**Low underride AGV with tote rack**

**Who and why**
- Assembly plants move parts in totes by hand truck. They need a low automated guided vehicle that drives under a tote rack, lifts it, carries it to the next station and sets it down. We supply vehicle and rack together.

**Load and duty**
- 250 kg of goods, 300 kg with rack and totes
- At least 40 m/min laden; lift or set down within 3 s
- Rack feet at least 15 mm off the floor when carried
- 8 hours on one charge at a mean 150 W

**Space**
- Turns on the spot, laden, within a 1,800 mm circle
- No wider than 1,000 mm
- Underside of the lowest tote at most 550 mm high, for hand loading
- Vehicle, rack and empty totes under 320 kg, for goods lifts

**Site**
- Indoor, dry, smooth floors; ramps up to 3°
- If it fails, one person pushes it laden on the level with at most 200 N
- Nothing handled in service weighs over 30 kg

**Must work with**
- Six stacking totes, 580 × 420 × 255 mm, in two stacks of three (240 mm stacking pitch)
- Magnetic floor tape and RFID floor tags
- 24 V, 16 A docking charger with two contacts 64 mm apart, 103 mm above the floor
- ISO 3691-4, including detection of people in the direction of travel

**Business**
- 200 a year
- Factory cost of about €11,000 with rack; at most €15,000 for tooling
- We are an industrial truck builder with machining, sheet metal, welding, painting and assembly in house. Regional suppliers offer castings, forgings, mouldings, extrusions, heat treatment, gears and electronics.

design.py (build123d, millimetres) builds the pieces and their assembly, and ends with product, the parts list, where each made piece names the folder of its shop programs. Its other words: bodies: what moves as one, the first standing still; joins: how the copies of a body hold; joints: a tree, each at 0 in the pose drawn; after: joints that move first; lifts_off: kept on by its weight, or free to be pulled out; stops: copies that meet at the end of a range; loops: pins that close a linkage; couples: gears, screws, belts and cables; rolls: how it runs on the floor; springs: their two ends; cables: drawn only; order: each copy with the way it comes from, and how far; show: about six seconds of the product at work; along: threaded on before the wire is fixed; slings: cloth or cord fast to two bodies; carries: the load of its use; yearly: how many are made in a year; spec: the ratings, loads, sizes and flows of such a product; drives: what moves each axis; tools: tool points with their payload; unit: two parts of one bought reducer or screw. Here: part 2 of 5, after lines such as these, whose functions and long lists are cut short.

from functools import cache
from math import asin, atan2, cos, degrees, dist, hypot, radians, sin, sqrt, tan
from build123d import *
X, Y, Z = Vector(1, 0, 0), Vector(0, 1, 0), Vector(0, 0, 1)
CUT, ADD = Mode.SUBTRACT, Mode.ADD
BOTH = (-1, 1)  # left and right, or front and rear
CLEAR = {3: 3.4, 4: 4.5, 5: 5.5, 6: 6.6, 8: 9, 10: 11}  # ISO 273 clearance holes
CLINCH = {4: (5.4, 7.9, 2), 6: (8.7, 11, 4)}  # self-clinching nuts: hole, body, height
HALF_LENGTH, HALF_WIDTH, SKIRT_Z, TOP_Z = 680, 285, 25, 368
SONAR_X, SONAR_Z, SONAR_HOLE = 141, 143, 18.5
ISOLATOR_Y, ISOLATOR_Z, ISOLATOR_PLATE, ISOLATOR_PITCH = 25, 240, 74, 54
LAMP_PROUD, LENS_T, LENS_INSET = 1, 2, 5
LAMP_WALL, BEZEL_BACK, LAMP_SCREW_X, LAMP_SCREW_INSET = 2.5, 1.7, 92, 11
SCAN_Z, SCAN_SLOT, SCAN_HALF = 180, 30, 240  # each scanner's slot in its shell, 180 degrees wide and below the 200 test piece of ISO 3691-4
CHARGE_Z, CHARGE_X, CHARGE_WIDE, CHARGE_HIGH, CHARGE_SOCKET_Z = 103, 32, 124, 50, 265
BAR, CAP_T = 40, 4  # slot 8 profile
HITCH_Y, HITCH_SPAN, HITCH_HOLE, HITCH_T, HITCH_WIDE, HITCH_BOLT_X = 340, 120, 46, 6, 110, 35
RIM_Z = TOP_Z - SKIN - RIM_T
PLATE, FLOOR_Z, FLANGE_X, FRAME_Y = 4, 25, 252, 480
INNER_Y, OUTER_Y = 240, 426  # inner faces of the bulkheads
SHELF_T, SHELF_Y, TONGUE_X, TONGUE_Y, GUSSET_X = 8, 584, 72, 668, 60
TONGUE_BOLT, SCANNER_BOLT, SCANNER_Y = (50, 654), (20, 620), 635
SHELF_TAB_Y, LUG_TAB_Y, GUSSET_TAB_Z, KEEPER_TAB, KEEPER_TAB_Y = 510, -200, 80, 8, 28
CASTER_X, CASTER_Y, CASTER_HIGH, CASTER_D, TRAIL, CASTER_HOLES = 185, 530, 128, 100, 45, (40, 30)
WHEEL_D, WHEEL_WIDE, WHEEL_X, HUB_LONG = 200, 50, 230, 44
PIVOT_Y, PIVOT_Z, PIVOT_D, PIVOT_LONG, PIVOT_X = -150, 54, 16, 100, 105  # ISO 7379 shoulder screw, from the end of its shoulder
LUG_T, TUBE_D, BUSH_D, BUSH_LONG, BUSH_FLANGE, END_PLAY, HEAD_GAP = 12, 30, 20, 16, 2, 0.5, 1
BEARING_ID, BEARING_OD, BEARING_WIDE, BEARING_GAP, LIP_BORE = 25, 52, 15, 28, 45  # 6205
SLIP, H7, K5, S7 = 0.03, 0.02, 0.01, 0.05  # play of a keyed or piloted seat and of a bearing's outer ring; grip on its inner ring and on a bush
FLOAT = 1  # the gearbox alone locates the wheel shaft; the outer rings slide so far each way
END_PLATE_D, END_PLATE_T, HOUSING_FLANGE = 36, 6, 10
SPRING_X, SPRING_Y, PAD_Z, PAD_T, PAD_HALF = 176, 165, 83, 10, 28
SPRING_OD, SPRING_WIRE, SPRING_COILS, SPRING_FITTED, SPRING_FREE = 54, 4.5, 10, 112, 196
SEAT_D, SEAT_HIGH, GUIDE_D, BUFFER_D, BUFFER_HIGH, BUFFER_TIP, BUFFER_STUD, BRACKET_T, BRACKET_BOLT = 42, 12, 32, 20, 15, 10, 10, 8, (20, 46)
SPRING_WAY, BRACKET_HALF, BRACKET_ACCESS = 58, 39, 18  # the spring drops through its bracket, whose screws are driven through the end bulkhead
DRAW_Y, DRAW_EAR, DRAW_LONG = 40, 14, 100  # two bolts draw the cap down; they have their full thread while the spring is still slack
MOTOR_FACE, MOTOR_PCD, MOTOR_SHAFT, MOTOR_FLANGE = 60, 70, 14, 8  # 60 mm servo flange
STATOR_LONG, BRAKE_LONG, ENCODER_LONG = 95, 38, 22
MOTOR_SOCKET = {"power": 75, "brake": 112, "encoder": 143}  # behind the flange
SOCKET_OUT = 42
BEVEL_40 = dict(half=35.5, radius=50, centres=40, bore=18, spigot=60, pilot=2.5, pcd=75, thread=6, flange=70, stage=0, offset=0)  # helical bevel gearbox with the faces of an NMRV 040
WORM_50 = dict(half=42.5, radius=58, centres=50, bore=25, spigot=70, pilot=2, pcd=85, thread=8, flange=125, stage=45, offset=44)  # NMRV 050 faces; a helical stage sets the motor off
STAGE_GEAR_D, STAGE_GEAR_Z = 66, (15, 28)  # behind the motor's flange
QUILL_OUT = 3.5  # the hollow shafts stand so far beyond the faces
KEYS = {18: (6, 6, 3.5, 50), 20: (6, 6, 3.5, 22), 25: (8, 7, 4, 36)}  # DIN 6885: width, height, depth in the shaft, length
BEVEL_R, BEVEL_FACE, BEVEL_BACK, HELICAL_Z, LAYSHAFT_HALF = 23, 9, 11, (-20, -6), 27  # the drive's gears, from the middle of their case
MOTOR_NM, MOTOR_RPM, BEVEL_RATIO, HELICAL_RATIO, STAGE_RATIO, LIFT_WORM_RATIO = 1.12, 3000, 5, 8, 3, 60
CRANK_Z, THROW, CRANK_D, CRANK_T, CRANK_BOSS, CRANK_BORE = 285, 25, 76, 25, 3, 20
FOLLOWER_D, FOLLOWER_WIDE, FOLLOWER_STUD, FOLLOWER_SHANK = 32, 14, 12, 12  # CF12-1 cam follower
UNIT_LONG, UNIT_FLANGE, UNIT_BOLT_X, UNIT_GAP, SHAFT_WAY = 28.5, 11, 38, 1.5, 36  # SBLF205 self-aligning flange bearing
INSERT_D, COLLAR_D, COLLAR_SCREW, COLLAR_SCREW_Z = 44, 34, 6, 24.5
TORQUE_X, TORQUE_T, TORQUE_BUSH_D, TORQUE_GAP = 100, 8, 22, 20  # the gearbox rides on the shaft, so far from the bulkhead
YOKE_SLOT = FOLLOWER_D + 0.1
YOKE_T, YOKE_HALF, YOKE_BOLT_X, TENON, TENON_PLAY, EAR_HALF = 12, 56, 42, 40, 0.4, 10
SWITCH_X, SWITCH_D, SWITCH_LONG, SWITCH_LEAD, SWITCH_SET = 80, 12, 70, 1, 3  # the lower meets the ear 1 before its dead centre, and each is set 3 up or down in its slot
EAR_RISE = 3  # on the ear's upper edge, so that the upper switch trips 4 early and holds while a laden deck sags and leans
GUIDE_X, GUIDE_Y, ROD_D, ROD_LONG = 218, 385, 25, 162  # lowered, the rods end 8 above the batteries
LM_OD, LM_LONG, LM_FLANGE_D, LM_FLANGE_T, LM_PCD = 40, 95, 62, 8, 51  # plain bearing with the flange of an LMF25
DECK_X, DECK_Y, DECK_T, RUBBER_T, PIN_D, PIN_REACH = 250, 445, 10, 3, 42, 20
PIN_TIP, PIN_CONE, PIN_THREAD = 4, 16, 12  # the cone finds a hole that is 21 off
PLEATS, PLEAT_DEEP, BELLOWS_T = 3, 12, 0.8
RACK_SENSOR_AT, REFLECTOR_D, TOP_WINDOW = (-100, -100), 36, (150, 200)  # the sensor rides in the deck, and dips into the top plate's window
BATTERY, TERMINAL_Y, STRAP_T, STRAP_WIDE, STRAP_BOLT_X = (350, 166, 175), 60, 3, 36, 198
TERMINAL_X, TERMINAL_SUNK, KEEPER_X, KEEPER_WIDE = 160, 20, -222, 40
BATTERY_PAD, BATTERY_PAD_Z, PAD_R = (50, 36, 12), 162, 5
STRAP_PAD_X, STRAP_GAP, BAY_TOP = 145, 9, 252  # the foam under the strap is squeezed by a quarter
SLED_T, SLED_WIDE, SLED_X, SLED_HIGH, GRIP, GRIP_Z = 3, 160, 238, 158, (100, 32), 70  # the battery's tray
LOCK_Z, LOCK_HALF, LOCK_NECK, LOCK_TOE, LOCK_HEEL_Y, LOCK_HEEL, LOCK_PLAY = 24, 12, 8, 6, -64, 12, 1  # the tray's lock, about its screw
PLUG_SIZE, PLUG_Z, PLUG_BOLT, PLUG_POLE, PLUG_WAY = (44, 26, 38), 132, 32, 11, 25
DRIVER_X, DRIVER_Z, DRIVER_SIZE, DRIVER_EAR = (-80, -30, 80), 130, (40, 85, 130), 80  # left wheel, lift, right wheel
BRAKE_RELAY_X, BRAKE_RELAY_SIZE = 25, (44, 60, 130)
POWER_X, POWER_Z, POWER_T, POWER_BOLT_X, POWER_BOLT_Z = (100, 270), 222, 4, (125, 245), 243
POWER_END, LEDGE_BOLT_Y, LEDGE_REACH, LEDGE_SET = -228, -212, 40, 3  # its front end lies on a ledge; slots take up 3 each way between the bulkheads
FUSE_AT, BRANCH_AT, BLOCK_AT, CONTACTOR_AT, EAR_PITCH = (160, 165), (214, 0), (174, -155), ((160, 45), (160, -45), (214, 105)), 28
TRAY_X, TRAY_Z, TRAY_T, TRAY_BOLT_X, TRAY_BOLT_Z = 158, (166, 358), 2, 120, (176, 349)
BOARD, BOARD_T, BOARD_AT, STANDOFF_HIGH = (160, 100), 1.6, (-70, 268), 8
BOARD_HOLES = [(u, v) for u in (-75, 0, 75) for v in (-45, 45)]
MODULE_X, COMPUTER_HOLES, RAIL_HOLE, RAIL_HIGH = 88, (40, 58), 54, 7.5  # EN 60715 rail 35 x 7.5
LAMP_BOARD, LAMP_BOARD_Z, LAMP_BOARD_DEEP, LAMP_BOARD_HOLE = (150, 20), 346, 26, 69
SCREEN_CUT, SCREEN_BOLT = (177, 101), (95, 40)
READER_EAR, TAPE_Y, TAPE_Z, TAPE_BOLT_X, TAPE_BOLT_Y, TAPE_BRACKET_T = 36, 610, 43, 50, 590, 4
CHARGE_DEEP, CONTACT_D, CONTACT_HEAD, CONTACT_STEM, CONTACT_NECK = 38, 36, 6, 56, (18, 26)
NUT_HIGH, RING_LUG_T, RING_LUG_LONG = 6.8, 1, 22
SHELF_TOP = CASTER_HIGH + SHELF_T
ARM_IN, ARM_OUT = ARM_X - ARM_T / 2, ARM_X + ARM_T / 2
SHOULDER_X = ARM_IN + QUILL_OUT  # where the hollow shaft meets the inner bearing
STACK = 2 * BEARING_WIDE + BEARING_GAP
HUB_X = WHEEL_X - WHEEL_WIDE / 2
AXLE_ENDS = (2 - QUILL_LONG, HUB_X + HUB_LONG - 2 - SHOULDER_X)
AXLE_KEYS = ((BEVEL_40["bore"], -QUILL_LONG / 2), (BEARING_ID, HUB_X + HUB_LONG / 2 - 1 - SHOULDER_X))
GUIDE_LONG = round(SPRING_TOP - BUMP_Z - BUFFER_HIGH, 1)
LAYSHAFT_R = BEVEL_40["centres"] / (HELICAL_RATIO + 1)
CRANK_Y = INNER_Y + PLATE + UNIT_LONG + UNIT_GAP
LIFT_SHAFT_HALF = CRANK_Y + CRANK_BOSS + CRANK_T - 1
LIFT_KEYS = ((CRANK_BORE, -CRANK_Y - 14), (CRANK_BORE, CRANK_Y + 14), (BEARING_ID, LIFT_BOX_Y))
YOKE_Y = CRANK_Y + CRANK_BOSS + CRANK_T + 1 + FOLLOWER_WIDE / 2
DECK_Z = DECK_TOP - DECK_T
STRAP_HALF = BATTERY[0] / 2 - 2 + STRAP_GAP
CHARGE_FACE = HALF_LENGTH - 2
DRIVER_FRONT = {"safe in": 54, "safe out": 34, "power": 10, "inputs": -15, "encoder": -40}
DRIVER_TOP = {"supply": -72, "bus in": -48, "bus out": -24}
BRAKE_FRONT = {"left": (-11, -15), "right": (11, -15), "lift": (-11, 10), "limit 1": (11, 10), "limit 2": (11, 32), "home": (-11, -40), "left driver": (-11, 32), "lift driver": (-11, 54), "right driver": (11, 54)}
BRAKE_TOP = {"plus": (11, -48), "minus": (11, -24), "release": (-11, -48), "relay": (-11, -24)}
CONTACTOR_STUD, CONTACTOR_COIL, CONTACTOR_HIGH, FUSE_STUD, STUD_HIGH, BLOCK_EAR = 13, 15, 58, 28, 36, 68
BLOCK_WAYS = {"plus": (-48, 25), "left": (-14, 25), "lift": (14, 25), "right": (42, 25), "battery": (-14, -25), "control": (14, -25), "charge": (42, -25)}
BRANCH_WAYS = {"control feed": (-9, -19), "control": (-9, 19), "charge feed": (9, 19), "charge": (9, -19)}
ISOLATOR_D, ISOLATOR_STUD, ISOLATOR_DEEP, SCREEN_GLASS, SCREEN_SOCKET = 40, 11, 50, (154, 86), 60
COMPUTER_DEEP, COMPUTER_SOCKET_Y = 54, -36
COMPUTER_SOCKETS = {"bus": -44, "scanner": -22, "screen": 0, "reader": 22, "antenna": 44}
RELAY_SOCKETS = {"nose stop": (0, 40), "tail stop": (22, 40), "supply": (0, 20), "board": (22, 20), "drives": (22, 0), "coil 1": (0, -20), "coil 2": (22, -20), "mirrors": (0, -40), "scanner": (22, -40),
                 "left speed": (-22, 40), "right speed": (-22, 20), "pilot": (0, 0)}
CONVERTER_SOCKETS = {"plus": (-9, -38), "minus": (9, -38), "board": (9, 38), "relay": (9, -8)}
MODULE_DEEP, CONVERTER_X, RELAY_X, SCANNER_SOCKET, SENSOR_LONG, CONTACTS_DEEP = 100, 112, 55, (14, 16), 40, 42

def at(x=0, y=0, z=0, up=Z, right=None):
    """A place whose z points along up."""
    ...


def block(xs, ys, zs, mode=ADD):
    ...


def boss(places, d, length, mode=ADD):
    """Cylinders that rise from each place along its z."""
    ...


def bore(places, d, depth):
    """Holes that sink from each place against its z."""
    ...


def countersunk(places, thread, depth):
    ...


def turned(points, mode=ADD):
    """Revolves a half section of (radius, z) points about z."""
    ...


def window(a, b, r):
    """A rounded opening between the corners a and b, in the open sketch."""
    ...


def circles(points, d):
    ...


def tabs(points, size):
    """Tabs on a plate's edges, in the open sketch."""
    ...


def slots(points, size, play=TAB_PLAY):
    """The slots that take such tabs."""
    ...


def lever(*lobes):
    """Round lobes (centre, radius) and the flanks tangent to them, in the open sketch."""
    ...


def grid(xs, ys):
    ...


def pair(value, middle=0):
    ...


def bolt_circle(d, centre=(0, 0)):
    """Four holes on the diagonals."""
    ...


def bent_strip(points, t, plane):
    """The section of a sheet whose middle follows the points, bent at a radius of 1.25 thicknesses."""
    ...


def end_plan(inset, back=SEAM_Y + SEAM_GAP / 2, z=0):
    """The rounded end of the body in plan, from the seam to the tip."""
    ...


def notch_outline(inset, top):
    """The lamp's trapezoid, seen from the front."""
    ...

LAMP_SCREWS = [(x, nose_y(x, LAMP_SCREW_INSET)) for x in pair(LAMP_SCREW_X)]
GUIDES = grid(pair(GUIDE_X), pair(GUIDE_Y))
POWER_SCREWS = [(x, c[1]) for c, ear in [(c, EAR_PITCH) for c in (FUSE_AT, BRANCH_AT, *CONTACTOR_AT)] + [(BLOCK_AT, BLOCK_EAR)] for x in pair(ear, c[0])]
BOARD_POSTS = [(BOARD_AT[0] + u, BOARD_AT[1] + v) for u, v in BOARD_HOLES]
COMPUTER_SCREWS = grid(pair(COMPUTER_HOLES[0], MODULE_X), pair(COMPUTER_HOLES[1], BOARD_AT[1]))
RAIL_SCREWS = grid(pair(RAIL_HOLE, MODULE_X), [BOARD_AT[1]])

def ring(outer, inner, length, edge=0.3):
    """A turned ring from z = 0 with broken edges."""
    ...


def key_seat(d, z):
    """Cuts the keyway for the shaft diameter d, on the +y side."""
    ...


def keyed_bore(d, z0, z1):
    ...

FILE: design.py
def make_spring_pad():
    with BuildPart() as pad:
        block(pair(SPRING_X - ARM_OUT), pair(PAD_HALF), (0, PAD_T))
        countersunk([at(up=-Z)], 6, PAD_T)
    return pad.part


def make_spring_seat():
    r = SEAT_D / 2
    with BuildPart() as seat:
        turned([(3, 0), (r - 0.5, 0), (r, 0.5), (r, SEAT_HIGH - 2), (r - 2, SEAT_HIGH), (3, SEAT_HIGH)])
    return seat.part


def make_spring_guide():
    stem, r, neck = GUIDE_D / 2, SEAT_D / 2, GUIDE_LONG - SEAT_HIGH
    with BuildPart() as guide:
        turned([(0, 0), (stem - 3, 0), (stem, 3), (stem, neck - r + stem), (r, neck), (r, GUIDE_LONG - 0.5), (r - 0.5, GUIDE_LONG), (0, GUIDE_LONG)])
        bore([at(z=GUIDE_LONG)], 8, 18)
        bore([at(up=-Z)], 6, BUFFER_STUD + 2)
    return guide.part


def make_spring():
    return ring(SPRING_OD, SPRING_OD - 2 * SPRING_WIRE, SPRING_FITTED, 0)


def make_spring_bracket():
    """About the top of the spring, which passes through it; it is screwed to the bulkhead without load."""
    back, m = INNER_Y - SPRING_Y, BRACKET_T / 2
    with BuildPart() as bracket:
        extrude(bent_strip([(-DRAW_Y - DRAW_EAR, -m), (back - m, -m), (back - m, -BRACKET_BOLT[1] - 16)], BRACKET_T, Plane.YZ), BRACKET_HALF, both=True)
        bore([at()], SPRING_WAY, BRACKET_T)
        bore([at(0, y) for y in pair(DRAW_Y)], 8, BRACKET_T)
        bore([at(x, back, -BRACKET_BOLT[1], Y) for x in pair(BRACKET_BOLT[0])], 8, BRACKET_T)
    return bracket.part


def make_spring_cap():
    """Carries the guide, and presses the spring down as its two bolts draw it onto the bracket."""
    with BuildPart() as cap:
        with BuildSketch():
            lever(((0, -DRAW_Y), DRAW_EAR), ((0, 0), SPRING_WAY / 2 + 3), ((0, DRAW_Y), DRAW_EAR))
            circles(grid([0], (0, *pair(DRAW_Y))), CLEAR[8])
        extrude(amount=BRACKET_T)
    return cap.part


def make_wheel_housing():
    """Its flange lies on the arm at z = 0; the bearings go in from the gearbox side."""
    start = SHOULDER_X - ARM_OUT
    lip, pilot, seat = start + STACK + FLOAT, (BEVEL_40["spigot"] - SLIP) / 2, (BEARING_OD + H7) / 2
    with BuildPart() as housing:
        outside = [(pilot - 0.5, start), (pilot, start + 0.5), (pilot, 0), (45.5, 0), (46, 0.5), (46, HOUSING_FLANGE - 0.5), (45.5, HOUSING_FLANGE), (31.5, HOUSING_FLANGE), (31.5, lip + 3), (30.5, lip + 4)]
        turned(outside + [(LIP_BORE / 2, lip + 4), (LIP_BORE / 2, lip), (seat, lip), (seat, start + 0.5), (seat + 0.5, start)])
        bore([at(x, y, HOUSING_FLANGE) for x, y in bolt_circle(BEVEL_40["pcd"])], CLEAR[6], HOUSING_FLANGE)
    return housing.part


def make_wheel_shaft():
    """Its shoulder is at z = 0."""
    inner, outer = AXLE_ENDS
    quill, seat, hub = (BEVEL_40["bore"] - SLIP) / 2, (BEARING_ID + K5) / 2, (BEARING_ID - SLIP) / 2
    with BuildPart() as shaft:
        turned([(0, inner), (quill - 1, inner), (quill, inner + 1), (quill, 0), (seat - 0.5, 0), (seat, 0.5), (seat, STACK), (hub, STACK + 1), (hub, outer - 1), (hub - 1, outer), (0, outer)])
        bore([at(z=outer), at(z=inner, up=-Z)], 8, 15)
        for d, z in AXLE_KEYS:
            key_seat(d, z)
    return shaft.part


def make_inner_spacer():
    return ring(32, BEARING_ID + 0.2, BEARING_GAP)


def make_outer_spacer():
    return ring(BEARING_OD - 0.2, LIP_BORE, BEARING_GAP)


def make_wheel_spacer():
    return ring(32, BEARING_ID + 0.2, HUB_X - SHOULDER_X - STACK)


def make_end_plate():
    with BuildPart() as plate:
        boss([at()], END_PLATE_D, END_PLATE_T)
        chamfer(plate.edges().filter_by(GeomType.CIRCLE), 0.5)
        countersunk([at(z=END_PLATE_T)], 8, END_PLATE_T)
    return plate.part


# ---------------------------------------------------------------- lift


def make_lift_shaft():
    seat, end, half = (BEARING_ID - SLIP) / 2, (CRANK_BORE - SLIP) / 2, LIFT_SHAFT_HALF
    side = [(seat, CRANK_Y - 0.5), (seat - 0.5, CRANK_Y), (end, CRANK_Y), (end, half - 1), (end - 1, half), (0, half)]
    with BuildPart() as shaft:
        turned([(r, -z) for r, z in reversed(side)] + side)
        for d, z in LIFT_KEYS:
            key_seat(d, z)
    return shaft.part


def make_torque_arm():
    """Lies on the gearbox's face at z = 0."""
    with BuildPart() as arm:
        with BuildSketch():
            lever(((0, 0), 52), ((TORQUE_X, 0), 19))
            circles([(0, 0)], WORM_50["spigot"] + 0.3)
            circles(bolt_circle(WORM_50["pcd"]), CLEAR[8])
            circles([(TORQUE_X, 0)], TORQUE_BUSH_D)
        extrude(amount=TORQUE_T)
    return arm.part


def make_crank():
    """Its boss meets the shaft's shoulder at z = 0; follower and keyway lie toward +y."""
    r, top, hole = CRANK_D / 2, CRANK_BOSS + CRANK_T, CRANK_BORE / 2
    with BuildPart() as crank:
        turned([(hole + 0.5, 0), (16, 0), (16, CRANK_BOSS), (r - 1, CRANK_BOSS), (r, CRANK_BOSS + 1), (r, top - 1), (r - 1, top), (hole, top), (hole, 0.5)])
        keyed_bore(CRANK_BORE, 0, top)
        bore([at(0, THROW, top)], FOLLOWER_STUD, CRANK_T)
        bore([at(r, 0, CRANK_BOSS + CRANK_T / 2, X)], 8, r)
    return crank.part


def make_yoke():
    """About the middle of its slot; the ear trips the limit switches, the tenon enters the deck, and the milled shoulders hold it square."""
    top, ear, ear_top = DECK_Z - CRANK_Z - THROW, SWITCH_X + 12, EAR_HALF + EAR_RISE
    with BuildPart() as yoke:
        with BuildSketch(Plane.XZ) as outline:
            Polygon((-YOKE_HALF, -FOLLOWER_D), (YOKE_HALF, -FOLLOWER_D), (YOKE_HALF, -EAR_HALF), (ear, -EAR_HALF), (ear, ear_top), (YOKE_HALF, ear_top), (YOKE_HALF, top), (-YOKE_HALF, top), align=None)
            fillet(outline.vertices().filter_by(lambda v: v.Y < top - 1), 5)
            tabs([(0, top)], (TENON, 2 * DECK_T))
            chamfer(outline.vertices().group_by(Axis.Y)[-1], 1)
            SlotCenterToCenter(2 * THROW + 4, YOKE_SLOT, mode=CUT)
            window((-26, 45), (26, top - 22), 12)
        extrude(amount=YOKE_T / 2, both=True)
        bore([at(x, 0, top) for x in pair(YOKE_BOLT_X)], 6, 14)
    return yoke.part


def make_guide_rod():
    with BuildPart() as rod:
        boss([at()], ROD_D, ROD_LONG)
        chamfer(rod.edges().filter_by(GeomType.CIRCLE), 1)
        bore([at(z=ROD_LONG)], 10, 20)
    return rod.part


def make_lift_deck():
    """Closed, so that no hand gets under it."""
    with BuildPart() as deck:
        with BuildSketch():
            RectangleRounded(2 * DECK_X, 2 * DECK_Y, 20)
            slots(grid([0], pair(YOKE_Y)), (TENON, YOKE_T), TENON_PLAY)
            circles([RACK_SENSOR_AT], SONAR_HOLE)
        extrude(amount=DECK_T)
        countersunk([at(x, y, DECK_T) for x, y in GUIDES], 10, DECK_T)
        countersunk([at(x, y, DECK_T) for x, y in grid(pair(YOKE_BOLT_X), pair(YOKE_Y))], 6, DECK_T)
        countersunk([at(0, y, 0, -Z) for y in pair(HITCH_Y)], 8, DECK_T)
    return deck.part


def make_deck_pad():
    with BuildPart() as pad:
        with BuildSketch():
            RectangleRounded(2 * DECK_X - 30, BAR + 4, PAD_R)
        extrude(amount=RUBBER_T)
    return pad.part


def make_hitch_pin():
    r, top = PIN_D / 2, RUBBER_T + PIN_REACH
    with BuildPart() as pin:
        turned([(0, 0), (r - 0.5, 0), (r, 0.5), (r, top - PIN_CONE), (PIN_TIP / 2, top), (0, top)])
        bore([at(up=-Z)], 8, PIN_THREAD)
    return pin.part


def make_bellows():
    """Closes the gap between top plate and deck to fingers."""
    high, folds = DECK_Z - TOP_Z, 2 * PLEATS
    size = lambda inset: (2 * (DECK_X - 2 - inset), 2 * (DECK_Y - 2 - inset))
    with BuildPart() as bellows:
        for wall, mode in ((0, ADD), (1.5 * BELLOWS_T, CUT)):
            for k in range(folds + 1):
                with BuildSketch(Plane.XY.offset(high * k / folds)):
                    Rectangle(*size(wall + PLEAT_DEEP * (k % 2)))
            loft(ruled=True, mode=mode)
        with BuildSketch(Plane.XY, Plane.XY.offset(high - BELLOWS_T)):  # flanges
            Rectangle(*size(0))
            Rectangle(*size(PLEAT_DEEP), mode=CUT)
        extrude(amount=BELLOWS_T)
    return bellows.part


# ---------------------------------------------------------------- carriers of the electrics, lamps and boards


def make_battery_strap():
    x, z, m = STRAP_HALF + STRAP_T / 2, BATTERY[2] + STRAP_GAP + STRAP_T / 2, STRAP_T / 2
    with BuildPart() as strap:
        extrude(bent_strip([(-STRAP_BOLT_X - 12, m), (-x, m), (-x, z), (x, z), (x, m), (STRAP_BOLT_X + 12, m)], STRAP_T, Plane.XZ), STRAP_WIDE / 2, both=True)
        bore([at(x, 0, STRAP_T) for x in pair(STRAP_BOLT_X)], CLEAR[4], STRAP_T)
    return strap.part


def make_battery_tray():
    """Slides on the floor with the battery strapped to it; its upright has a hand grip and carries the plug."""
    m, shoulder = SLED_T / 2, KEEPER_X + PLATE / 2
    with BuildPart() as tray:
        extrude(bent_strip([(shoulder, m), (SLED_X - m, m), (SLED_X - m, SLED_HIGH)], SLED_T, Plane.XZ), SLED_WIDE / 2, both=True)
        with BuildSketch():  # the tongue finds its keeper
            half = [(shoulder, KEEPER_WIDE / 2), (shoulder - 8, KEEPER_WIDE / 2), (shoulder - 22, KEEPER_WIDE / 2 - 8)]
            Polygon(*half, *[(x, -y) for x, y in reversed(half)], align=None)
        extrude(amount=SLED_T)
        with BuildSketch(Plane.YZ.offset(SLED_X)):
            with Locations((0, GRIP_Z)):
                SlotOverall(*GRIP)
            with Locations((0, PLUG_Z)):
                RectangleRounded(PLUG_SIZE[0] + 2, PLUG_SIZE[1] + 2, 2)
        extrude(amount=-SLED_T, mode=CUT)
        bore([at(SLED_X, y, PLUG_Z, X) for y in pair(PLUG_BOLT)], 4, SLED_T)
        countersunk([at(x, up=-Z) for x in pair(STRAP_BOLT_X)], 4, SLED_T)
        bore([at(SLED_X, 0, LOCK_Z, X)], CLINCH[6][0], SLED_T)
    return tray.part


def make_battery_lock():
    """Its toe hooks under the floor, its heel drops into a slot, and a screw that faces the door holds it to the tray's upright."""
    under, end = -PLATE - LOCK_PLAY / 2, LOCK_HEEL_Y - LOCK_HEEL
    with BuildPart() as lock:
        with BuildSketch(Plane.YZ) as outline:
            Polygon((end, 0), (LOCK_HALF, 0), (LOCK_HALF, LOCK_Z + LOCK_HALF), (-LOCK_HALF, LOCK_Z + LOCK_HALF), (end, LOCK_HALF), align=None)
            fillet(outline.vertices().filter_by(lambda v: v.Y > 1), 4)
            toe = [(-LOCK_NECK, under - PLATE), (LOCK_NECK + LOCK_TOE, under - PLATE), (LOCK_NECK + LOCK_TOE, under), (LOCK_NECK, under)]
            Polygon((-LOCK_NECK, 0), *toe, (LOCK_NECK, 0), align=None)
            tabs([(LOCK_HEEL_Y, 0)], (LOCK_HEEL, 2 * PLATE))
            chamfer(outline.vertices().filter_by(lambda v: abs(v.Y + PLATE) < 0.1 or v.Y < under - 1), 1)
            circles([(0, LOCK_Z)], CLEAR[6])
        extrude(amount=PLATE)
    return lock.part


def make_strap_keeper():
    """The tray's tongue slides under it, so that one screw on the door side frees the battery."""
    with BuildPart() as keeper:
        with BuildSketch(Plane.YZ):
            with Locations((0, 8)):
                Rectangle(2 * KEEPER_TAB_Y + KEEPER_TAB + 6, 16)
            tabs(grid(pair(KEEPER_TAB_Y), [0]), (KEEPER_TAB, 2 * PLATE))
            Rectangle(KEEPER_WIDE + 2, 2 * (SLED_T + 0.6), mode=CUT)
        extrude(amount=PLATE / 2, both=True)
    return keeper.part


def make_battery_pad():
    with BuildPart() as pad:
        with BuildSketch():
            RectangleRounded(*BATTERY_PAD[:2], PAD_R)
        extrude(amount=BATTERY_PAD[2])
    return pad.part


def make_power_tray():
    """Its flange is screwed to the rear bulkhead."""
    y, m, top = INNER_Y - POWER_T / 2, POWER_T / 2, POWER_BOLT_Z - POWER_Z + 10
    with BuildPart() as tray:
        extrude(bent_strip([(POWER_END, m), (y, m), (y, top)], POWER_T, Plane.YZ.offset(POWER_X[0])), POWER_X[1] - POWER_X[0], dir=X)
        with BuildSketch():
            with Locations(*grid(POWER_BOLT_X, [LEDGE_BOLT_Y])):
                SlotCenterToCenter(2 * LEDGE_SET, CLEAR[4], rotation=90)
        extrude(amount=POWER_T, mode=CUT)
        bore([at(x, INNER_Y, POWER_BOLT_Z - POWER_Z, Y) for x in POWER_BOLT_X], CLEAR[4], POWER_T)
        bore([at(x, y, POWER_T) for x, y in POWER_SCREWS], 4, POWER_T)
    return tray.part


def make_tray_ledge():
    """Screwed to the front bulkhead; the power tray lies on it at z = 0."""
    y, m, top = POWER_T / 2 - INNER_Y, POWER_T / 2, POWER_BOLT_Z - POWER_Z + 10
    with BuildPart() as ledge:
        extrude(bent_strip([(y, top), (y, -m), (LEDGE_REACH - INNER_Y, -m)], POWER_T, Plane.YZ.offset(POWER_X[0])), POWER_X[1] - POWER_X[0], dir=X)
        bore([at(x, -INNER_Y, POWER_BOLT_Z - POWER_Z, -Y) for x in POWER_BOLT_X], CLEAR[4], POWER_T)
        bore([at(x, LEDGE_BOLT_Y) for x in POWER_BOLT_X], 4, POWER_T)
    return ledge.part


def make_control_tray():
    with BuildPart() as tray:
        with BuildSketch(Plane.XZ):
            with Locations((0, sum(TRAY_Z) / 2)):
                RectangleRounded(2 * TRAY_X, TRAY_Z[1] - TRAY_Z[0], 5)
            circles(grid(pair(TRAY_BOLT_X), TRAY_BOLT_Z), CLEAR[4])
            circles(BOARD_POSTS, 4.2)
            circles(COMPUTER_SCREWS + RAIL_SCREWS, CLINCH[4][0])
        extrude(amount=TRAY_T)
    return tray.part


def make_tape_bracket():
    """Hangs under the shelf at z = 0, its web against y = 0."""
    m, drop = TAPE_BRACKET_T / 2, CASTER_HIGH - TAPE_Z
    with BuildPart() as bracket:
        extrude(bent_strip([(SHELF_Y - TAPE_Y - 3, -m), (m, -m), (m, -drop - 11)], TAPE_BRACKET_T, Plane.YZ), TAPE_BOLT_X + 12, both=True)
        bore([at(x, TAPE_BOLT_Y - TAPE_Y) for x in pair(TONGUE_BOLT[0])], CLINCH[6][0], TAPE_BRACKET_T)
        bore([at(x, 0, -drop, -Y) for x in pair(TAPE_BOLT_X)], 4, TAPE_BRACKET_T)
    return bracket.part


def make_charging_block():
    """Its outer face is at z = 0, its y upward."""
    with BuildPart() as insulator:
        block(pair(CHARGE_WIDE / 2), pair(CHARGE_HIGH / 2), (-CHARGE_DEEP, 0))
        bore([at(x) for x in pair(CHARGE_X)], CLEAR[8], CHARGE_DEEP)
        bore([at(x) for x in pair(CHARGE_X)], CONTACT_NECK[0] + 0.5, CONTACT_NECK[1] + 1)
        bore([at(x, CHARGE_HIGH / 2, TONGUE_BOLT[1] - CHARGE_FACE, Y) for x in pair(TONGUE_BOLT[0])], 6, 16)
    return insulator.part


def make_charging_contact():
    r, end = CONTACT_D / 2, -CONTACT_STEM
    with BuildPart() as contact:
        turned([(0, end), (3.2, end), (4, end + 0.8), (4, -CONTACT_NECK[1]), (CONTACT_NECK[0] / 2, -CONTACT_NECK[1]), (CONTACT_NECK[0] / 2, 0), (r, 0), (r, CONTACT_HEAD - 2), (r - 2, CONTACT_HEAD), (0, CONTACT_HEAD)])
    return contact.part


def lamp_tub(wall):
    """The reflector tub behind the bezel, grown by a wall, with 1 degree of draft."""
    with BuildPart(mode=Mode.PRIVATE) as tub:
        with BuildSketch(Plane.XZ.offset(HALF_LENGTH - LAMP_BOARD_DEEP - wall)):
            with Locations((0, LAMP_BOARD_Z)):
                RectangleRounded(LAMP_BOARD[0] + 4 + 2 * wall, LAMP_BOARD[1] + 2 + 2 * wall, 1.5 + wall)
        extrude(amount=LAMP_BOARD_DEEP + wall + 4, taper=-1)
        fillet(tub.edges().group_by(Axis.Y)[-1], 0.8 + wall)
    return tub.part


def lamp_moulding():
    floor = LAMP_BOARD_DEEP - HALF_LENGTH
    with BuildPart() as housing:
        add(nose_patch(0.4, TOP_Z, -LAMP_PROUD, BEZEL_BACK))
        add(lamp_tub(LAMP_WALL))
        with BuildSketch(Plane.XZ.offset(HALF_LENGTH - 5)):  # ears
            with Locations(*grid(pair(LAMP_SCREW_X), [RIM_Z - LAMP_WALL / 2])):
                Rectangle(16, LAMP_WALL)
        extrude(amount=-20, taper=0.55)
        extrude(end_plan(-LAMP_PROUD, back=0), TOP_Z, mode=Mode.INTERSECT)
        with Locations(*[at(x, floor, LAMP_BOARD_Z, Y) for x in pair(LAMP_BOARD_HOLE)]):
            Cone(3.2, 3, LAMP_WALL + 6, align=(Align.CENTER, Align.CENTER, Align.MIN))
        add(lamp_tub(0), mode=CUT)
        add(nose_patch(LENS_INSET - 0.3, TOP_Z - LENS_INSET + 0.3, -5, 0), mode=CUT)
        block(pair(8), (floor, floor + LAMP_WALL), pair(6, LAMP_BOARD_Z), CUT)  # way for the plug
        boss([at(x, floor, LAMP_BOARD_Z, Y) for x in pair(LAMP_BOARD_HOLE)], 2.3, LAMP_WALL + 6, CUT)
    return housing.part


def make_lamp_housing():
    with BuildPart() as housing:
        add(lamp_moulding())
        bore([at(x, y, RIM_Z) for x, y in LAMP_SCREWS], CLEAR[4], LAMP_WALL + 1)
    return housing.part


def nose_patch(inset, top, outer, inner):
    """The notch's outline between two insets from the nose's face."""
    with BuildPart(mode=Mode.PRIVATE) as patch:
        extrude(end_plan(outer), TOP_Z)
        extrude(end_plan(inner, back=0), TOP_Z, mode=CUT)
        extrude(notch_outline(inset, top), HALF_LENGTH + 10, mode=Mode.INTERSECT)
    return patch.part


def make_lens():
    return nose_patch(LENS_INSET, TOP_Z - LENS_INSET, -LENS_T, 0)


def bare_board(size, holes):
    with BuildPart() as board:
        with BuildSketch():
            Rectangle(*size)
            circles(holes, 3.2)
        extrude(amount=BOARD_T)
    return board.part


def make_lamp_board():
    return bare_board(LAMP_BOARD, grid(pair(LAMP_BOARD_HOLE), [0]))


def make_controller_board():
    return bare_board(BOARD, BOARD_HOLES)


# ---------------------------------------------------------------- bought drive parts


def make_wheel_hub():
    r = WHEEL_D / 2 - 14
    with BuildPart() as hub:
        turned([(0, 0), (26, 0), (26, 16), (r - 8, 18), (r - 7, 0), (r, 0), (r, WHEEL_WIDE), (r - 7, WHEEL_WIDE), (r - 8, 28), (26, 30), (26, HUB_LONG), (0, HUB_LONG)])
        keyed_bore(BEARING_ID, 0, HUB_LONG)
    return hub.part


def make_tyre():
    with BuildPart() as tyre:
        add(ring(WHEEL_D, WHEEL_D - 28, WHEEL_WIDE, 0))
        fillet(tyre.edges().filter_by(GeomType.CIRCLE).group_by(SortBy.RADIUS)[-1], 4)
    return tyre.part


def gear_case(half, radius, centres, bore_d, spigot, pilot, pcd, thread, flange, stage, offset):
    """About the output shaft along z; the input lies at y = centres, its motor toward +x and offset toward -z."""
    on_input, on_motor = lambda x: [at(x, centres, 0, X)], lambda x: [at(x, centres, -offset, X)]
    with BuildPart() as case:
        with BuildSketch():
            Circle(radius)
            with Locations((0, centres / 2 + 10)):
                RectangleRounded(2 * radius - 6, centres + 32, 10)
        extrude(amount=half, both=True)
        boss([at(z=-half - pilot)], spigot, 2 * (half + pilot))
        boss(on_input(0), 52, flange - 10)
        block((flange - (stage or 12), flange), pair(31, centres), pair(31, -offset))
        if stage:  # the helical stage's case, and the room for its gear
            boss(on_input(flange - stage), STAGE_GEAR_D + 10, stage)
            bore(on_input(flange - STAGE_GEAR_Z[0] + 0.1), STAGE_GEAR_D + 0.2, STAGE_GEAR_Z[1] - STAGE_GEAR_Z[0] + 0.2)
        boss([at(z=-half - pilot)], bore_d + 12.1, 2 * (half + pilot), CUT)
        bore([at(z=s * (half + pilot), up=s * Z) for s in BOTH], LIP_BORE, 1)
        bore(on_motor(flange - 4.9), 24.1, 32.1)
        bore(on_motor(flange), 19, 5)
        bore(on_motor(flange), 50, 3.5)
        bore([at(x, y, s * half, s * Z) for s in BOTH for x, y in bolt_circle(pcd)], thread, 14)
        bore([at(flange, y, z, X) for y, z in bolt_circle(MOTOR_PCD, (centres, -offset))], 5, 12)
    return case.part


def output_shaft(size, wheel_r, wheel_z):
    """A keyed hollow shaft with its gear wheel."""
    reach = size["half"] + QUILL_OUT
    with BuildPart() as shaft:
        boss([at(z=-reach)], size["bore"] + 12, 2 * reach)
        boss([at(z=wheel_z[0])], 2 * wheel_r, wheel_z[1] - wheel_z[0])
        keyed_bore(size["bore"], -reach, reach)
    return shaft.part


def input_shaft(d, *onward):
    """Takes the motor's shaft and key, from the flange at z = 0."""
    with BuildPart() as shaft:
        turned([(0, 32), (MOTOR_SHAFT / 2, 32), (MOTOR_SHAFT / 2, 5), (d / 2, 5), (d / 2, 36.9), *onward])
        block(pair(2.5), (0, 9.3), (5, 32), CUT)
    return shaft.part


def make_drive_gearbox():
    """A spiral bevel stage and a helical one, which run backward as freely as forward."""
    centres = BEVEL_40["centres"]
    with BuildPart() as case:
        add(gear_case(*BEVEL_40.values()))
        bore([at(z=HELICAL_Z[1] + 0.1)], 2 * (centres - LAYSHAFT_R) + 1, HELICAL_Z[1] - HELICAL_Z[0] + 0.2)
        bore([at(0, centres, BEVEL_BACK + 0.1)], 2 * BEVEL_R + 1, BEVEL_BACK - HELICAL_Z[1])
        bore([at(0, centres, LAYSHAFT_HALF + 0.1)], 2 * LAYSHAFT_R, 2 * LAYSHAFT_HALF + 0.2)
        bore([at(BEVEL_40["flange"], centres, 0, X)], 2 * BEVEL_R / BEVEL_RATIO + 0.2, BEVEL_40["flange"] - BEVEL_R + BEVEL_FACE)
    return case.part


def make_drive_gear():
    return output_shaft(BEVEL_40, BEVEL_40["centres"] - LAYSHAFT_R - 0.1, HELICAL_Z)


def make_drive_layshaft():
    """Carries the bevel wheel, and is itself the helical stage's pinion."""
    r, toe = LAYSHAFT_R - 0.05, BEVEL_R - BEVEL_FACE
    cone = [(r, toe / BEVEL_RATIO + 0.2), (toe, toe / BEVEL_RATIO + 0.2), (BEVEL_R, BEVEL_R / BEVEL_RATIO + 0.2), (BEVEL_R, BEVEL_BACK), (r, BEVEL_BACK)]
    with BuildPart() as shaft:
        turned([(0, -LAYSHAFT_HALF), (r, -LAYSHAFT_HALF), *cone, (r, LAYSHAFT_HALF), (0, LAYSHAFT_HALF)])
    return shaft.part


def make_drive_pinion():
    heel, r = BEVEL_40["flange"] - BEVEL_R, BEVEL_R / BEVEL_RATIO
    return input_shaft(24, (r, 36.9), (r, heel), (r - BEVEL_FACE / BEVEL_RATIO, heel + BEVEL_FACE), (0, heel + BEVEL_FACE))


def make_lift_gearbox():
    centres, back = WORM_50["centres"], WORM_50["flange"] - STAGE_GEAR_Z[1]
    with BuildPart() as case:
        add(gear_case(*WORM_50.values()))
        boss([at(z=-14)], 2 * (centres - 6), 28, CUT)
        bore([at(back, centres, 0, X)], 16.1, back + 36)
    return case.part


def make_lift_worm_wheel():
    return output_shaft(WORM_50, WORM_50["centres"] - 9, pair(13.9))


def make_lift_worm():
    """With the helical stage's gear, from the plane of the motor's flange at z = 0."""
    (face, back), r, end = STAGE_GEAR_Z, STAGE_GEAR_D / 2, WORM_50["flange"] + 35.9
    with BuildPart() as shaft:
        turned([(0, face), (r, face), (r, back), (8, back), (8, end), (0, end)])
    return shaft.part


def make_lift_pinion():
    return input_shaft(STAGE_GEAR_D / STAGE_RATIO - 0.2, (0, 36.9))


def make_torque_bush():
    """Its outer sleeve begins at z = 0; the inner one reaches the bulkhead."""
    r = (TORQUE_BUSH_D + S7) / 2
    with BuildPart() as bush:
        turned([(5.1, -1), (8, -1), (8, 0), (r - 0.4, 0), (r, 0.8), (r, TORQUE_GAP - 3), (8, TORQUE_GAP - 3), (8, TORQUE_GAP), (5.1, TORQUE_GAP)])
    return bush.part


def make_flange_bearing():  # the ball seat in which its insert tilts is drawn straight
    """Lies on a bulkhead at z = 0."""
    with BuildPart() as housing:
        with BuildSketch():
            lever(((-UNIT_BOLT_X, 0), 10), ((0, 0), 33), ((UNIT_BOLT_X, 0), 10))
            circles(grid(pair(UNIT_BOLT_X), [0]), CLEAR[8])
        extrude(amount=UNIT_FLANGE)
        boss([at()], 61, 20)
        bore([at(z=20)], INSERT_D + 0.1, 20)
    return housing.part


COLLAR_SCREWS = [Rotation(0, 0, angle) * at((BEARING_ID - SLIP) / 2 + COLLAR_SCREW, 0, COLLAR_SCREW_Z, X) for angle in pair(60, 90)]


def make_bearing_insert():
    bore_r, collar, race = BEARING_ID / 2, COLLAR_D / 2, INSERT_D / 2
    with BuildPart() as insert:
        turned([(bore_r, 2), (race, 2), (race, 17), (collar, 17), (collar, UNIT_LONG), (bore_r, UNIT_LONG)])
        bore(COLLAR_SCREWS, COLLAR_SCREW, 2 * COLLAR_SCREW)
    return insert.part


def motor_can(front, long, socket):
    """A stretch of the motor's body, with relieved corners and a socket on its +y side."""
    with BuildSketch(Plane.XY.offset(-front), mode=Mode.PRIVATE) as section:
        RectangleRounded(MOTOR_FACE, MOTOR_FACE, 4)
        circles(bolt_circle(MOTOR_PCD + 8), 20)
    extrude(section.sketch, -long)
    boss([at(0, MOTOR_FACE / 2 - 1, -MOTOR_SOCKET[socket], Y)], 16, SOCKET_OUT + 1 - MOTOR_FACE / 2)

def make_motor_stator():
    with BuildPart() as stator:
        with BuildSketch():
            RectangleRounded(MOTOR_FACE, MOTOR_FACE, 4)
            circles(bolt_circle(MOTOR_PCD), CLEAR[5])
        extrude(amount=-MOTOR_FLANGE)
        motor_can(MOTOR_FLANGE, STATOR_LONG - MOTOR_FLANGE, "power")
        boss([at()], 50, 3)
        bore([at(z=3)], MOTOR_SHAFT + 0.1, STATOR_LONG + 3)
        bore([at(z=-15)], 31, STATOR_LONG - 27)
    return stator.part


def make_motor_brake():
    with BuildPart() as brake:
        motor_can(STATOR_LONG, BRAKE_LONG, "brake")
        bore([at(z=-STATOR_LONG)], MOTOR_SHAFT + 0.1, BRAKE_LONG)
        bore([at(z=-STATOR_LONG - 6)], 44, 6)
    return brake.part


def make_motor_encoder():
    with BuildPart() as encoder:
        motor_can(STATOR_LONG + BRAKE_LONG, ENCODER_LONG, "encoder")
        bore([at(z=-STATOR_LONG - BRAKE_LONG)], 36, 12)
    return encoder.part


def make_motor_rotor():
    tail = STATOR_LONG + BRAKE_LONG
    with BuildPart() as rotor:
        boss([at(z=-tail - 8)], MOTOR_SHAFT, tail + 38)
        boss([at(z=12.1 - STATOR_LONG)], 30, STATOR_LONG - 27.2)  # magnets
        boss([at(z=-STATOR_LONG - 11)], 42, 4)  # brake disc
        boss([at(z=-tail - 8)], 32, 2)  # code disc
        block(pair(2.5), (0, 9), (8, 28))  # key
    return rotor.part


def make_inner_ring():
    return ring(33.6, BEARING_ID, BEARING_WIDE, 0)


def make_outer_ring():
    return ring(BEARING_OD, 34, BEARING_WIDE)


def make_bush():
    with BuildPart() as bush:
        r, seat = PIVOT_D / 2, (BUSH_D + S7) / 2
        turned([(r, -BUSH_LONG), (seat - 0.4, -BUSH_LONG), (seat, 0.8 - BUSH_LONG), (seat, 0), (13, 0), (13, BUSH_FLANGE), (r, BUSH_FLANGE)])
    return bush.part


def make_pivot_screw():
    r = PIVOT_D / 2 - 0.02
    with BuildPart() as screw:
        turned([(0, -PIVOT_LONG - 18), (6, -PIVOT_LONG - 18), (6, -PIVOT_LONG), (r, -PIVOT_LONG), (r, 0), (12, 0), (12, 10), (11, 11), (0, 11)])
        hex_socket(11, 8, 6)
    return screw.part


def make_buffer():
    with BuildPart() as buffer:
        turned([(0, -BUFFER_STUD), (3, -BUFFER_STUD), (3, 0), (BUFFER_D / 2, 0), (BUFFER_D / 2, BUFFER_HIGH - 3), (BUFFER_TIP / 2, BUFFER_HIGH), (0, BUFFER_HIGH)])
    return buffer.part


def make_key(d):
    """Lies in its seat in a shaft along z."""
    wide, high, deep, long = KEYS[d]
    with BuildPart() as key:
        with BuildSketch(Plane(origin=(0, d / 2 - deep, 0), x_dir=Z, z_dir=Y)):
            SlotOverall(long, wide)
        extrude(amount=high)
    return key.part


def make_cam_follower():  # roller and stud are one piece
    r, stud = FOLLOWER_D / 2, FOLLOWER_STUD / 2
    with BuildPart() as follower:
        turned([(0, -CRANK_T), (stud, -CRANK_T), (stud, 0), (11, 0), (11, 1), (r, 1), (r, 1 + FOLLOWER_WIDE), (0, 1 + FOLLOWER_WIDE)])
        hex_socket(1 + FOLLOWER_WIDE, 6, 5)
    return follower.part


def make_linear_bearing():
    """Hangs from its flange's face at z = 0."""
    with BuildPart() as bearing:
        boss([at(z=-LM_LONG)], LM_OD, LM_LONG)
        boss([at(z=-LM_FLANGE_T)], LM_FLANGE_D, LM_FLANGE_T)
        bore([at()], ROD_D + 0.08, LM_LONG)
        bore([at(x, y) for x, y in bolt_circle(LM_PCD)], CLEAR[5], LM_FLANGE_T)
    return bearing.part


def make_caster_plate():
    top = CASTER_HIGH
    with BuildPart() as plate:
        with BuildSketch(Plane.XY.offset(top)):
            RectangleRounded(100, 85, 10)
            circles(grid(*map(pair, CASTER_HOLES)), CLEAR[8])
        extrude(amount=-4)
        turned([(0, top - 24), (12, top - 24), (12, top - 20.1), (8, top - 20.1), (8, top - 12), (35, top - 12), (35, top - 4), (0, top - 4)])
    return plate.part


def make_caster_fork():
    crown, axle = CASTER_HIGH - 20, CASTER_D / 2
    with BuildPart() as fork:
        with BuildSketch(Plane.YZ):
            Polygon((-28, crown + 4), (TRAIL - 12, axle - 8), (TRAIL + 12, axle - 12), (TRAIL + 14, axle + 10), (30, crown + 4), align=None)
        extrude(amount=22, both=True)
        block(pair(18), pair(CASTER_D), (0, crown), CUT)
        boss([at(z=crown)], 76, 7.95)
        bore([at(z=CASTER_HIGH)], 16.1, 20)
        boss([at(-26, TRAIL, axle, X)], 12, 52)
    return fork.part


def make_caster_wheel():
    """Its tread is crowned, so that it swivels without scrubbing."""
    r = CASTER_D / 2
    side = [(6.05, 17.9), (14, 17.9), (14, 10), (r - 14, 10), (r - 12, 16), (r - 4, 16)]
    with BuildPart() as wheel:
        with BuildSketch(Plane.XZ):
            with BuildLine():
                Polyline(*[(a, -b) for a, b in reversed(side)], *side)
                ThreePointArc(side[-1], (r, 0), (side[-1][0], -side[-1][1]))
            make_face()
        revolve(axis=Axis.Z)
    return wheel.part


# ---------------------------------------------------------------- bought electrics


def make_battery():
    long, wide, high = BATTERY
    with BuildPart() as battery:
        with BuildSketch():
            RectangleRounded(long - 4, wide - 4, 6)
        extrude(amount=high - 20)
        with BuildSketch(Plane.XY.offset(high)):
            RectangleRounded(long, wide, 8)
        extrude(amount=-20)
        for s in BOTH:  # the terminals are sunk in the lid's corners
            block((TERMINAL_X - 22, long / 2), (s * (TERMINAL_Y - 20), s * wide / 2), (high - TERMINAL_SUNK, high), CUT)
        boss([at(TERMINAL_X, y, high - TERMINAL_SUNK) for y in pair(TERMINAL_Y)], 18, 14)
    return battery.part


def make_battery_plug():  # both halves are drawn as one
    """Its flange lies on the tray at z = 0, its y upward."""
    wide, high, deep = PLUG_SIZE
    with BuildPart() as plug:
        foot_plate(PLUG_BOLT + 6, high / 2 + 4, PLUG_BOLT)
        block(pair(wide / 2), pair(high / 2), (-SLED_T, deep))
        boss([at(x, high / 2, PLUG_WAY, Y) for x in pair(PLUG_POLE)], 14, 10)
    return plug.part


def make_servo_driver():
    """Its back lies at y = 0."""
    wide, deep, high = DRIVER_SIZE
    with BuildPart() as driver:
        block(pair(wide / 2), (-3, 0), pair(DRIVER_EAR + 6))
        block(pair(wide / 2), (-deep, 0), pair(high / 2))
        for x in (-16, -11):  # cooling fins
            block(pair(1.5, x), (-deep, -8), pair(high / 2), CUT)
        for z in DRIVER_FRONT.values():
            block((-7, 9), (-deep - 8, -deep), pair(8, z))
        for y in DRIVER_TOP.values():
            block((-7, 9), pair(7, y), (high / 2, high / 2 + 8))
        bore([at(0, 0, z, Y) for z in pair(DRIVER_EAR)], CLEAR[4], 3)
    return driver.part


def make_brake_relay():
    """Its back lies at y = 0."""
    wide, deep, high = BRAKE_RELAY_SIZE
    with BuildPart() as relay:
        block(pair(wide / 2), (-3, 0), pair(DRIVER_EAR + 6))
        block(pair(wide / 2), (-deep, 0), pair(high / 2))
        for x, z in BRAKE_FRONT.values():
            block(pair(7, x), (-deep - 8, -deep), pair(7, z))
        for x, y in BRAKE_TOP.values():
            block(pair(7, x), pair(7, y), (high / 2, high / 2 + 8))
        bore([at(0, 0, z, Y) for z in pair(DRIVER_EAR)], CLEAR[4], 3)
    return relay.part


def foot_plate(half_x, half_y, pitch):
    block(pair(half_x), pair(half_y), (0, 4))
    bore([at(x, 0, 4) for x in pair(pitch)], CLEAR[4], 4)


def make_contactor():
    """Main studs along y; two-pole plugs for coil and mirror contact along x."""
    with BuildPart() as contactor:
        foot_plate(EAR_PITCH + 6, 8, EAR_PITCH)
        boss([at()], 44, 50)
        boss([at(0, y, 50) for y in pair(CONTACTOR_STUD)], 12, CONTACTOR_HIGH - 50)
        boss([at(x, 0, 50) for x in pair(CONTACTOR_COIL)], 8, CONTACTOR_HIGH - 50)
    return contactor.part


def make_fuse_holder():
    with BuildPart() as holder:
        foot_plate(EAR_PITCH + 6, 8, EAR_PITCH)
        block(pair(18), pair(FUSE_STUD + 14), (0, 24))
        block(pair(10), pair(FUSE_STUD - 10), (24, 33))
        boss([at(0, y, 24) for y in pair(FUSE_STUD)], 18, STUD_HIGH - 24)
    return holder.part


def make_branch_fuses():
    with BuildPart() as holder:
        foot_plate(EAR_PITCH + 6, 8, EAR_PITCH)
        block(pair(18), pair(30), (0, 24))
        for x in pair(8):
            block(pair(3, x), pair(9), (24, 33))
        boss([at(x, y, 24) for x, y in BRANCH_WAYS.values()], 14, STUD_HIGH - 24)
    return holder.part


def make_ring_lug():
    """DIN 46234, 8 x 6; its barrel points along x."""
    with BuildPart() as lug:
        boss([at()], 14, RING_LUG_T)
        block((0, RING_LUG_LONG), pair(3), (0, RING_LUG_T))
        boss([at(RING_LUG_LONG - 10, 0, 3.5, X)], 7, 10)
        bore([at(z=RING_LUG_T)], 8.4, RING_LUG_T)
    return lug.part


def make_distribution_block():
    with BuildPart() as box:
        foot_plate(BLOCK_EAR + 6, 8, BLOCK_EAR)
        block(pair(BLOCK_EAR - 7), pair(40), (0, 24))
        boss([at(x, y, 24) for x, y in BLOCK_WAYS.values()], 16, STUD_HIGH - 24)
    return box.part


def make_isolator():
    """Its plate lies on the frame at z = 0."""
    with BuildPart() as isolator:
        with BuildSketch():
            RectangleRounded(ISOLATOR_PLATE, ISOLATOR_PLATE, 4)
            circles(grid(*[pair(ISOLATOR_PITCH / 2)] * 2), CLEAR[4])
        extrude(amount=4)
        boss([at(z=-40)], ISOLATOR_D, 40)
        boss([at(x, 0, -ISOLATOR_DEEP) for x in pair(ISOLATOR_STUD)], 14, ISOLATOR_DEEP - 40)
        bore([at(z=4)], 8, 6)
        bore([at(z=-2)], 14, 4)
    return isolator.part


def make_isolator_knob():
    with BuildPart() as knob:
        boss([at()], 38, 4)
        boss([at(z=-6)], 8, 6)
        boss([at(z=-10)], 14, 4)
        with BuildSketch():
            SlotOverall(42, 11, rotation=90)
        extrude(amount=13)
    return knob.part


def make_screen():
    with BuildPart() as screen:
        with BuildSketch():
            RectangleRounded(2 * SCREEN_BOLT[0] + 14, SCREEN_CUT[1] + 15, 5)
        extrude(amount=8)
        block(pair(SCREEN_GLASS[0] / 2), pair(SCREEN_GLASS[1] / 2), (7, 8), CUT)
        block(pair(SCREEN_CUT[0] / 2 - 0.5), pair(SCREEN_CUT[1] / 2 - 0.5), (-30, 0))
        boss([at(SCREEN_SOCKET, 0, -38)], 16, 8)
        bore([at(u, v, 0, -Z) for u, v in grid(*map(pair, SCREEN_BOLT))], 3, 6)
    return screen.part


def make_screen_glass():
    with BuildPart() as glass:
        block(pair(SCREEN_GLASS[0] / 2), pair(SCREEN_GLASS[1] / 2), (7, 8))
    return glass.part


def make_computer():
    with BuildPart() as computer:
        block(pair(COMPUTER_HOLES[0] + 8), pair(COMPUTER_HOLES[1] + 6), (0, 2))
        block(pair(60), pair(50), (0, COMPUTER_DEEP - 6))
        for x in range(-50, 51, 10):  # cooling fins
            block(pair(2.5, x), (-20, 50), (COMPUTER_DEEP - 14, COMPUTER_DEEP), CUT)
        for x in COMPUTER_SOCKETS.values():
            block(pair(8, x), pair(7, COMPUTER_SOCKET_Y), (0, COMPUTER_DEEP))
        bore([at(u, v, 2) for u, v in grid(*map(pair, COMPUTER_HOLES))], CLEAR[4], 2)
    return computer.part


def make_din_rail():
    half = [(12.5, 1), (12.5, RAIL_HIGH), (17.5, RAIL_HIGH), (17.5, RAIL_HIGH - 1), (13.5, RAIL_HIGH - 1), (13.5, 0)]
    with BuildPart() as rail:
        with BuildSketch(Plane.YZ):
            Polygon(*[(-y, z) for y, z in half], *half[::-1], align=None)
        extrude(amount=RAIL_HOLE + 14, both=True)
        bore([at(x, 0, 1) for x in pair(RAIL_HOLE)], CLEAR[4], 1)
    return rail.part


def rail_module(wide, sockets):
    """Clips over the rail's lips."""
    with BuildPart() as module:
        block(pair(wide / 2), pair(50), (RAIL_HIGH - 4, MODULE_DEEP - 6))
        block(pair(wide / 2), pair(17.5), (RAIL_HIGH - 1, RAIL_HIGH), CUT)
        block(pair(wide / 2), pair(15.5), (0, RAIL_HIGH), CUT)
        for x, y in sockets.values():
            block(pair(7, x), pair(7, y), (RAIL_HIGH + 1, MODULE_DEEP))
    return module.part


def make_safety_relay():
    return rail_module(67.5, RELAY_SOCKETS)


def make_converter():
    return rail_module(40, CONVERTER_SOCKETS)


def make_scanner():
    eye = SCAN_Z - SHELF_TOP
    with BuildPart() as scanner:
        with BuildSketch():
            RectangleRounded(60, 60, 8)
        extrude(amount=eye - 16)
        turned([(0, eye - 16), (23, eye - 16), (28, eye + 14), (28, eye + 20), (0, eye + 20)])
        boss([at(x, 30, SCANNER_SOCKET[1], Y) for x in pair(SCANNER_SOCKET[0])], 14, 10)
        bore([at(x, SCANNER_Y - SCANNER_BOLT[1], 0, -Z) for x in pair(SCANNER_BOLT[0])], 4, 9)
    return scanner.part


def make_tape_sensor():
    with BuildPart() as sensor:
        block(pair(75), (-26, 0), pair(13))
        boss([at(-75, -13, 0, -X)], 14, 10)
        bore([at(x, 0, 0, Y) for x in pair(TAPE_BOLT_X)], CLEAR[4], 26)
    return sensor.part


def make_tag_reader():
    with BuildPart() as reader:
        block(pair(26), pair(26), (0, 42))
        block(pair(8), pair(READER_EAR + 6), (0, 4))
        boss([at(z=-PLATE)], 32, PLATE)
        boss([at(0, -26, 30, -Y)], 14, 4)
        bore([at(0, y, 4) for y in pair(READER_EAR)], CLEAR[4], 4)
    return reader.part


def panel_head(barrel, long, crown):
    """A device that enters its panel at z = 0."""
    with BuildPart() as head:
        turned([(0, -long), (barrel / 2 - 0.5, -long), (barrel / 2, 0.5 - long), (barrel / 2, 0), *crown])
    return head.part


def make_stop_button():
    return panel_head(22, 14, [(14.5, 0), (14.5, 5), (10, 6), (10, 10), (16, 11), (16, 16), (12, 20), (4, 21), (0, 21)])


def make_start_button():
    return panel_head(22, 14, [(14.5, 0), (14.5, 4), (11.5, 6), (11, 5), (0, 5)])


def make_buzzer():
    return panel_head(22, SENSOR_LONG, [(19, 0), (19, 3), (16, 5), (4, 5), (4, 2), (0, 2)])


def make_selector():
    with BuildPart() as selector:
        add(panel_head(22, 14, [(13, 0), (13, 8), (0, 8)]))
        with BuildSketch():
            RectangleRounded(36, 30, 4)
        extrude(amount=4)
        with BuildSketch():
            SlotOverall(26, 7, rotation=90)
        extrude(amount=17)
    return selector.part


def make_brake_release():
    with BuildPart() as switch:
        add(panel_head(22, 14, [(14.5, 0), (14.5, 4), (12, 6), (12, 12), (0, 12)]))
        block(pair(1.2), pair(4.5), (4, 12), CUT)  # keyhole
    return switch.part


def make_charging_socket():  # with its cap on
    return panel_head(22, SENSOR_LONG, [(16, 0), (16, 3), (14, 3), (14, 11), (12, 13), (0, 13)])


def make_contact_block():
    with BuildPart() as contacts:
        boss([at(z=-14)], 30, 14)
        block(pair(15), pair(18), (-CONTACTS_DEEP, -14))
        bore([at()], 22, 13)
    return contacts.part


def make_sonar():
    return panel_head(18, SENSOR_LONG, [(13.5, 0), (13.5, 2), (11, 4), (8, 4), (8, 3), (0, 3)])


def make_rack_sensor():
    """Its face stands free on the deck, below the top of the pads."""
    return panel_head(18, SENSOR_LONG, [(12, 0), (12, 1), (11, 2), (0, 2)])


def make_antenna():
    return panel_head(12, 16, [(22, 0), (22, 7), (17, 11), (6, 12), (0, 12)])


def make_limit_switch():
    with BuildPart() as switch:
        boss([at()], SWITCH_D, SWITCH_LONG)
        chamfer(switch.edges().filter_by(GeomType.CIRCLE), 0.5)
    return switch.part


def make_reflector():
    with BuildPart() as reflector:
        boss([at()], REFLECTOR_D, 4)
    return reflector.part
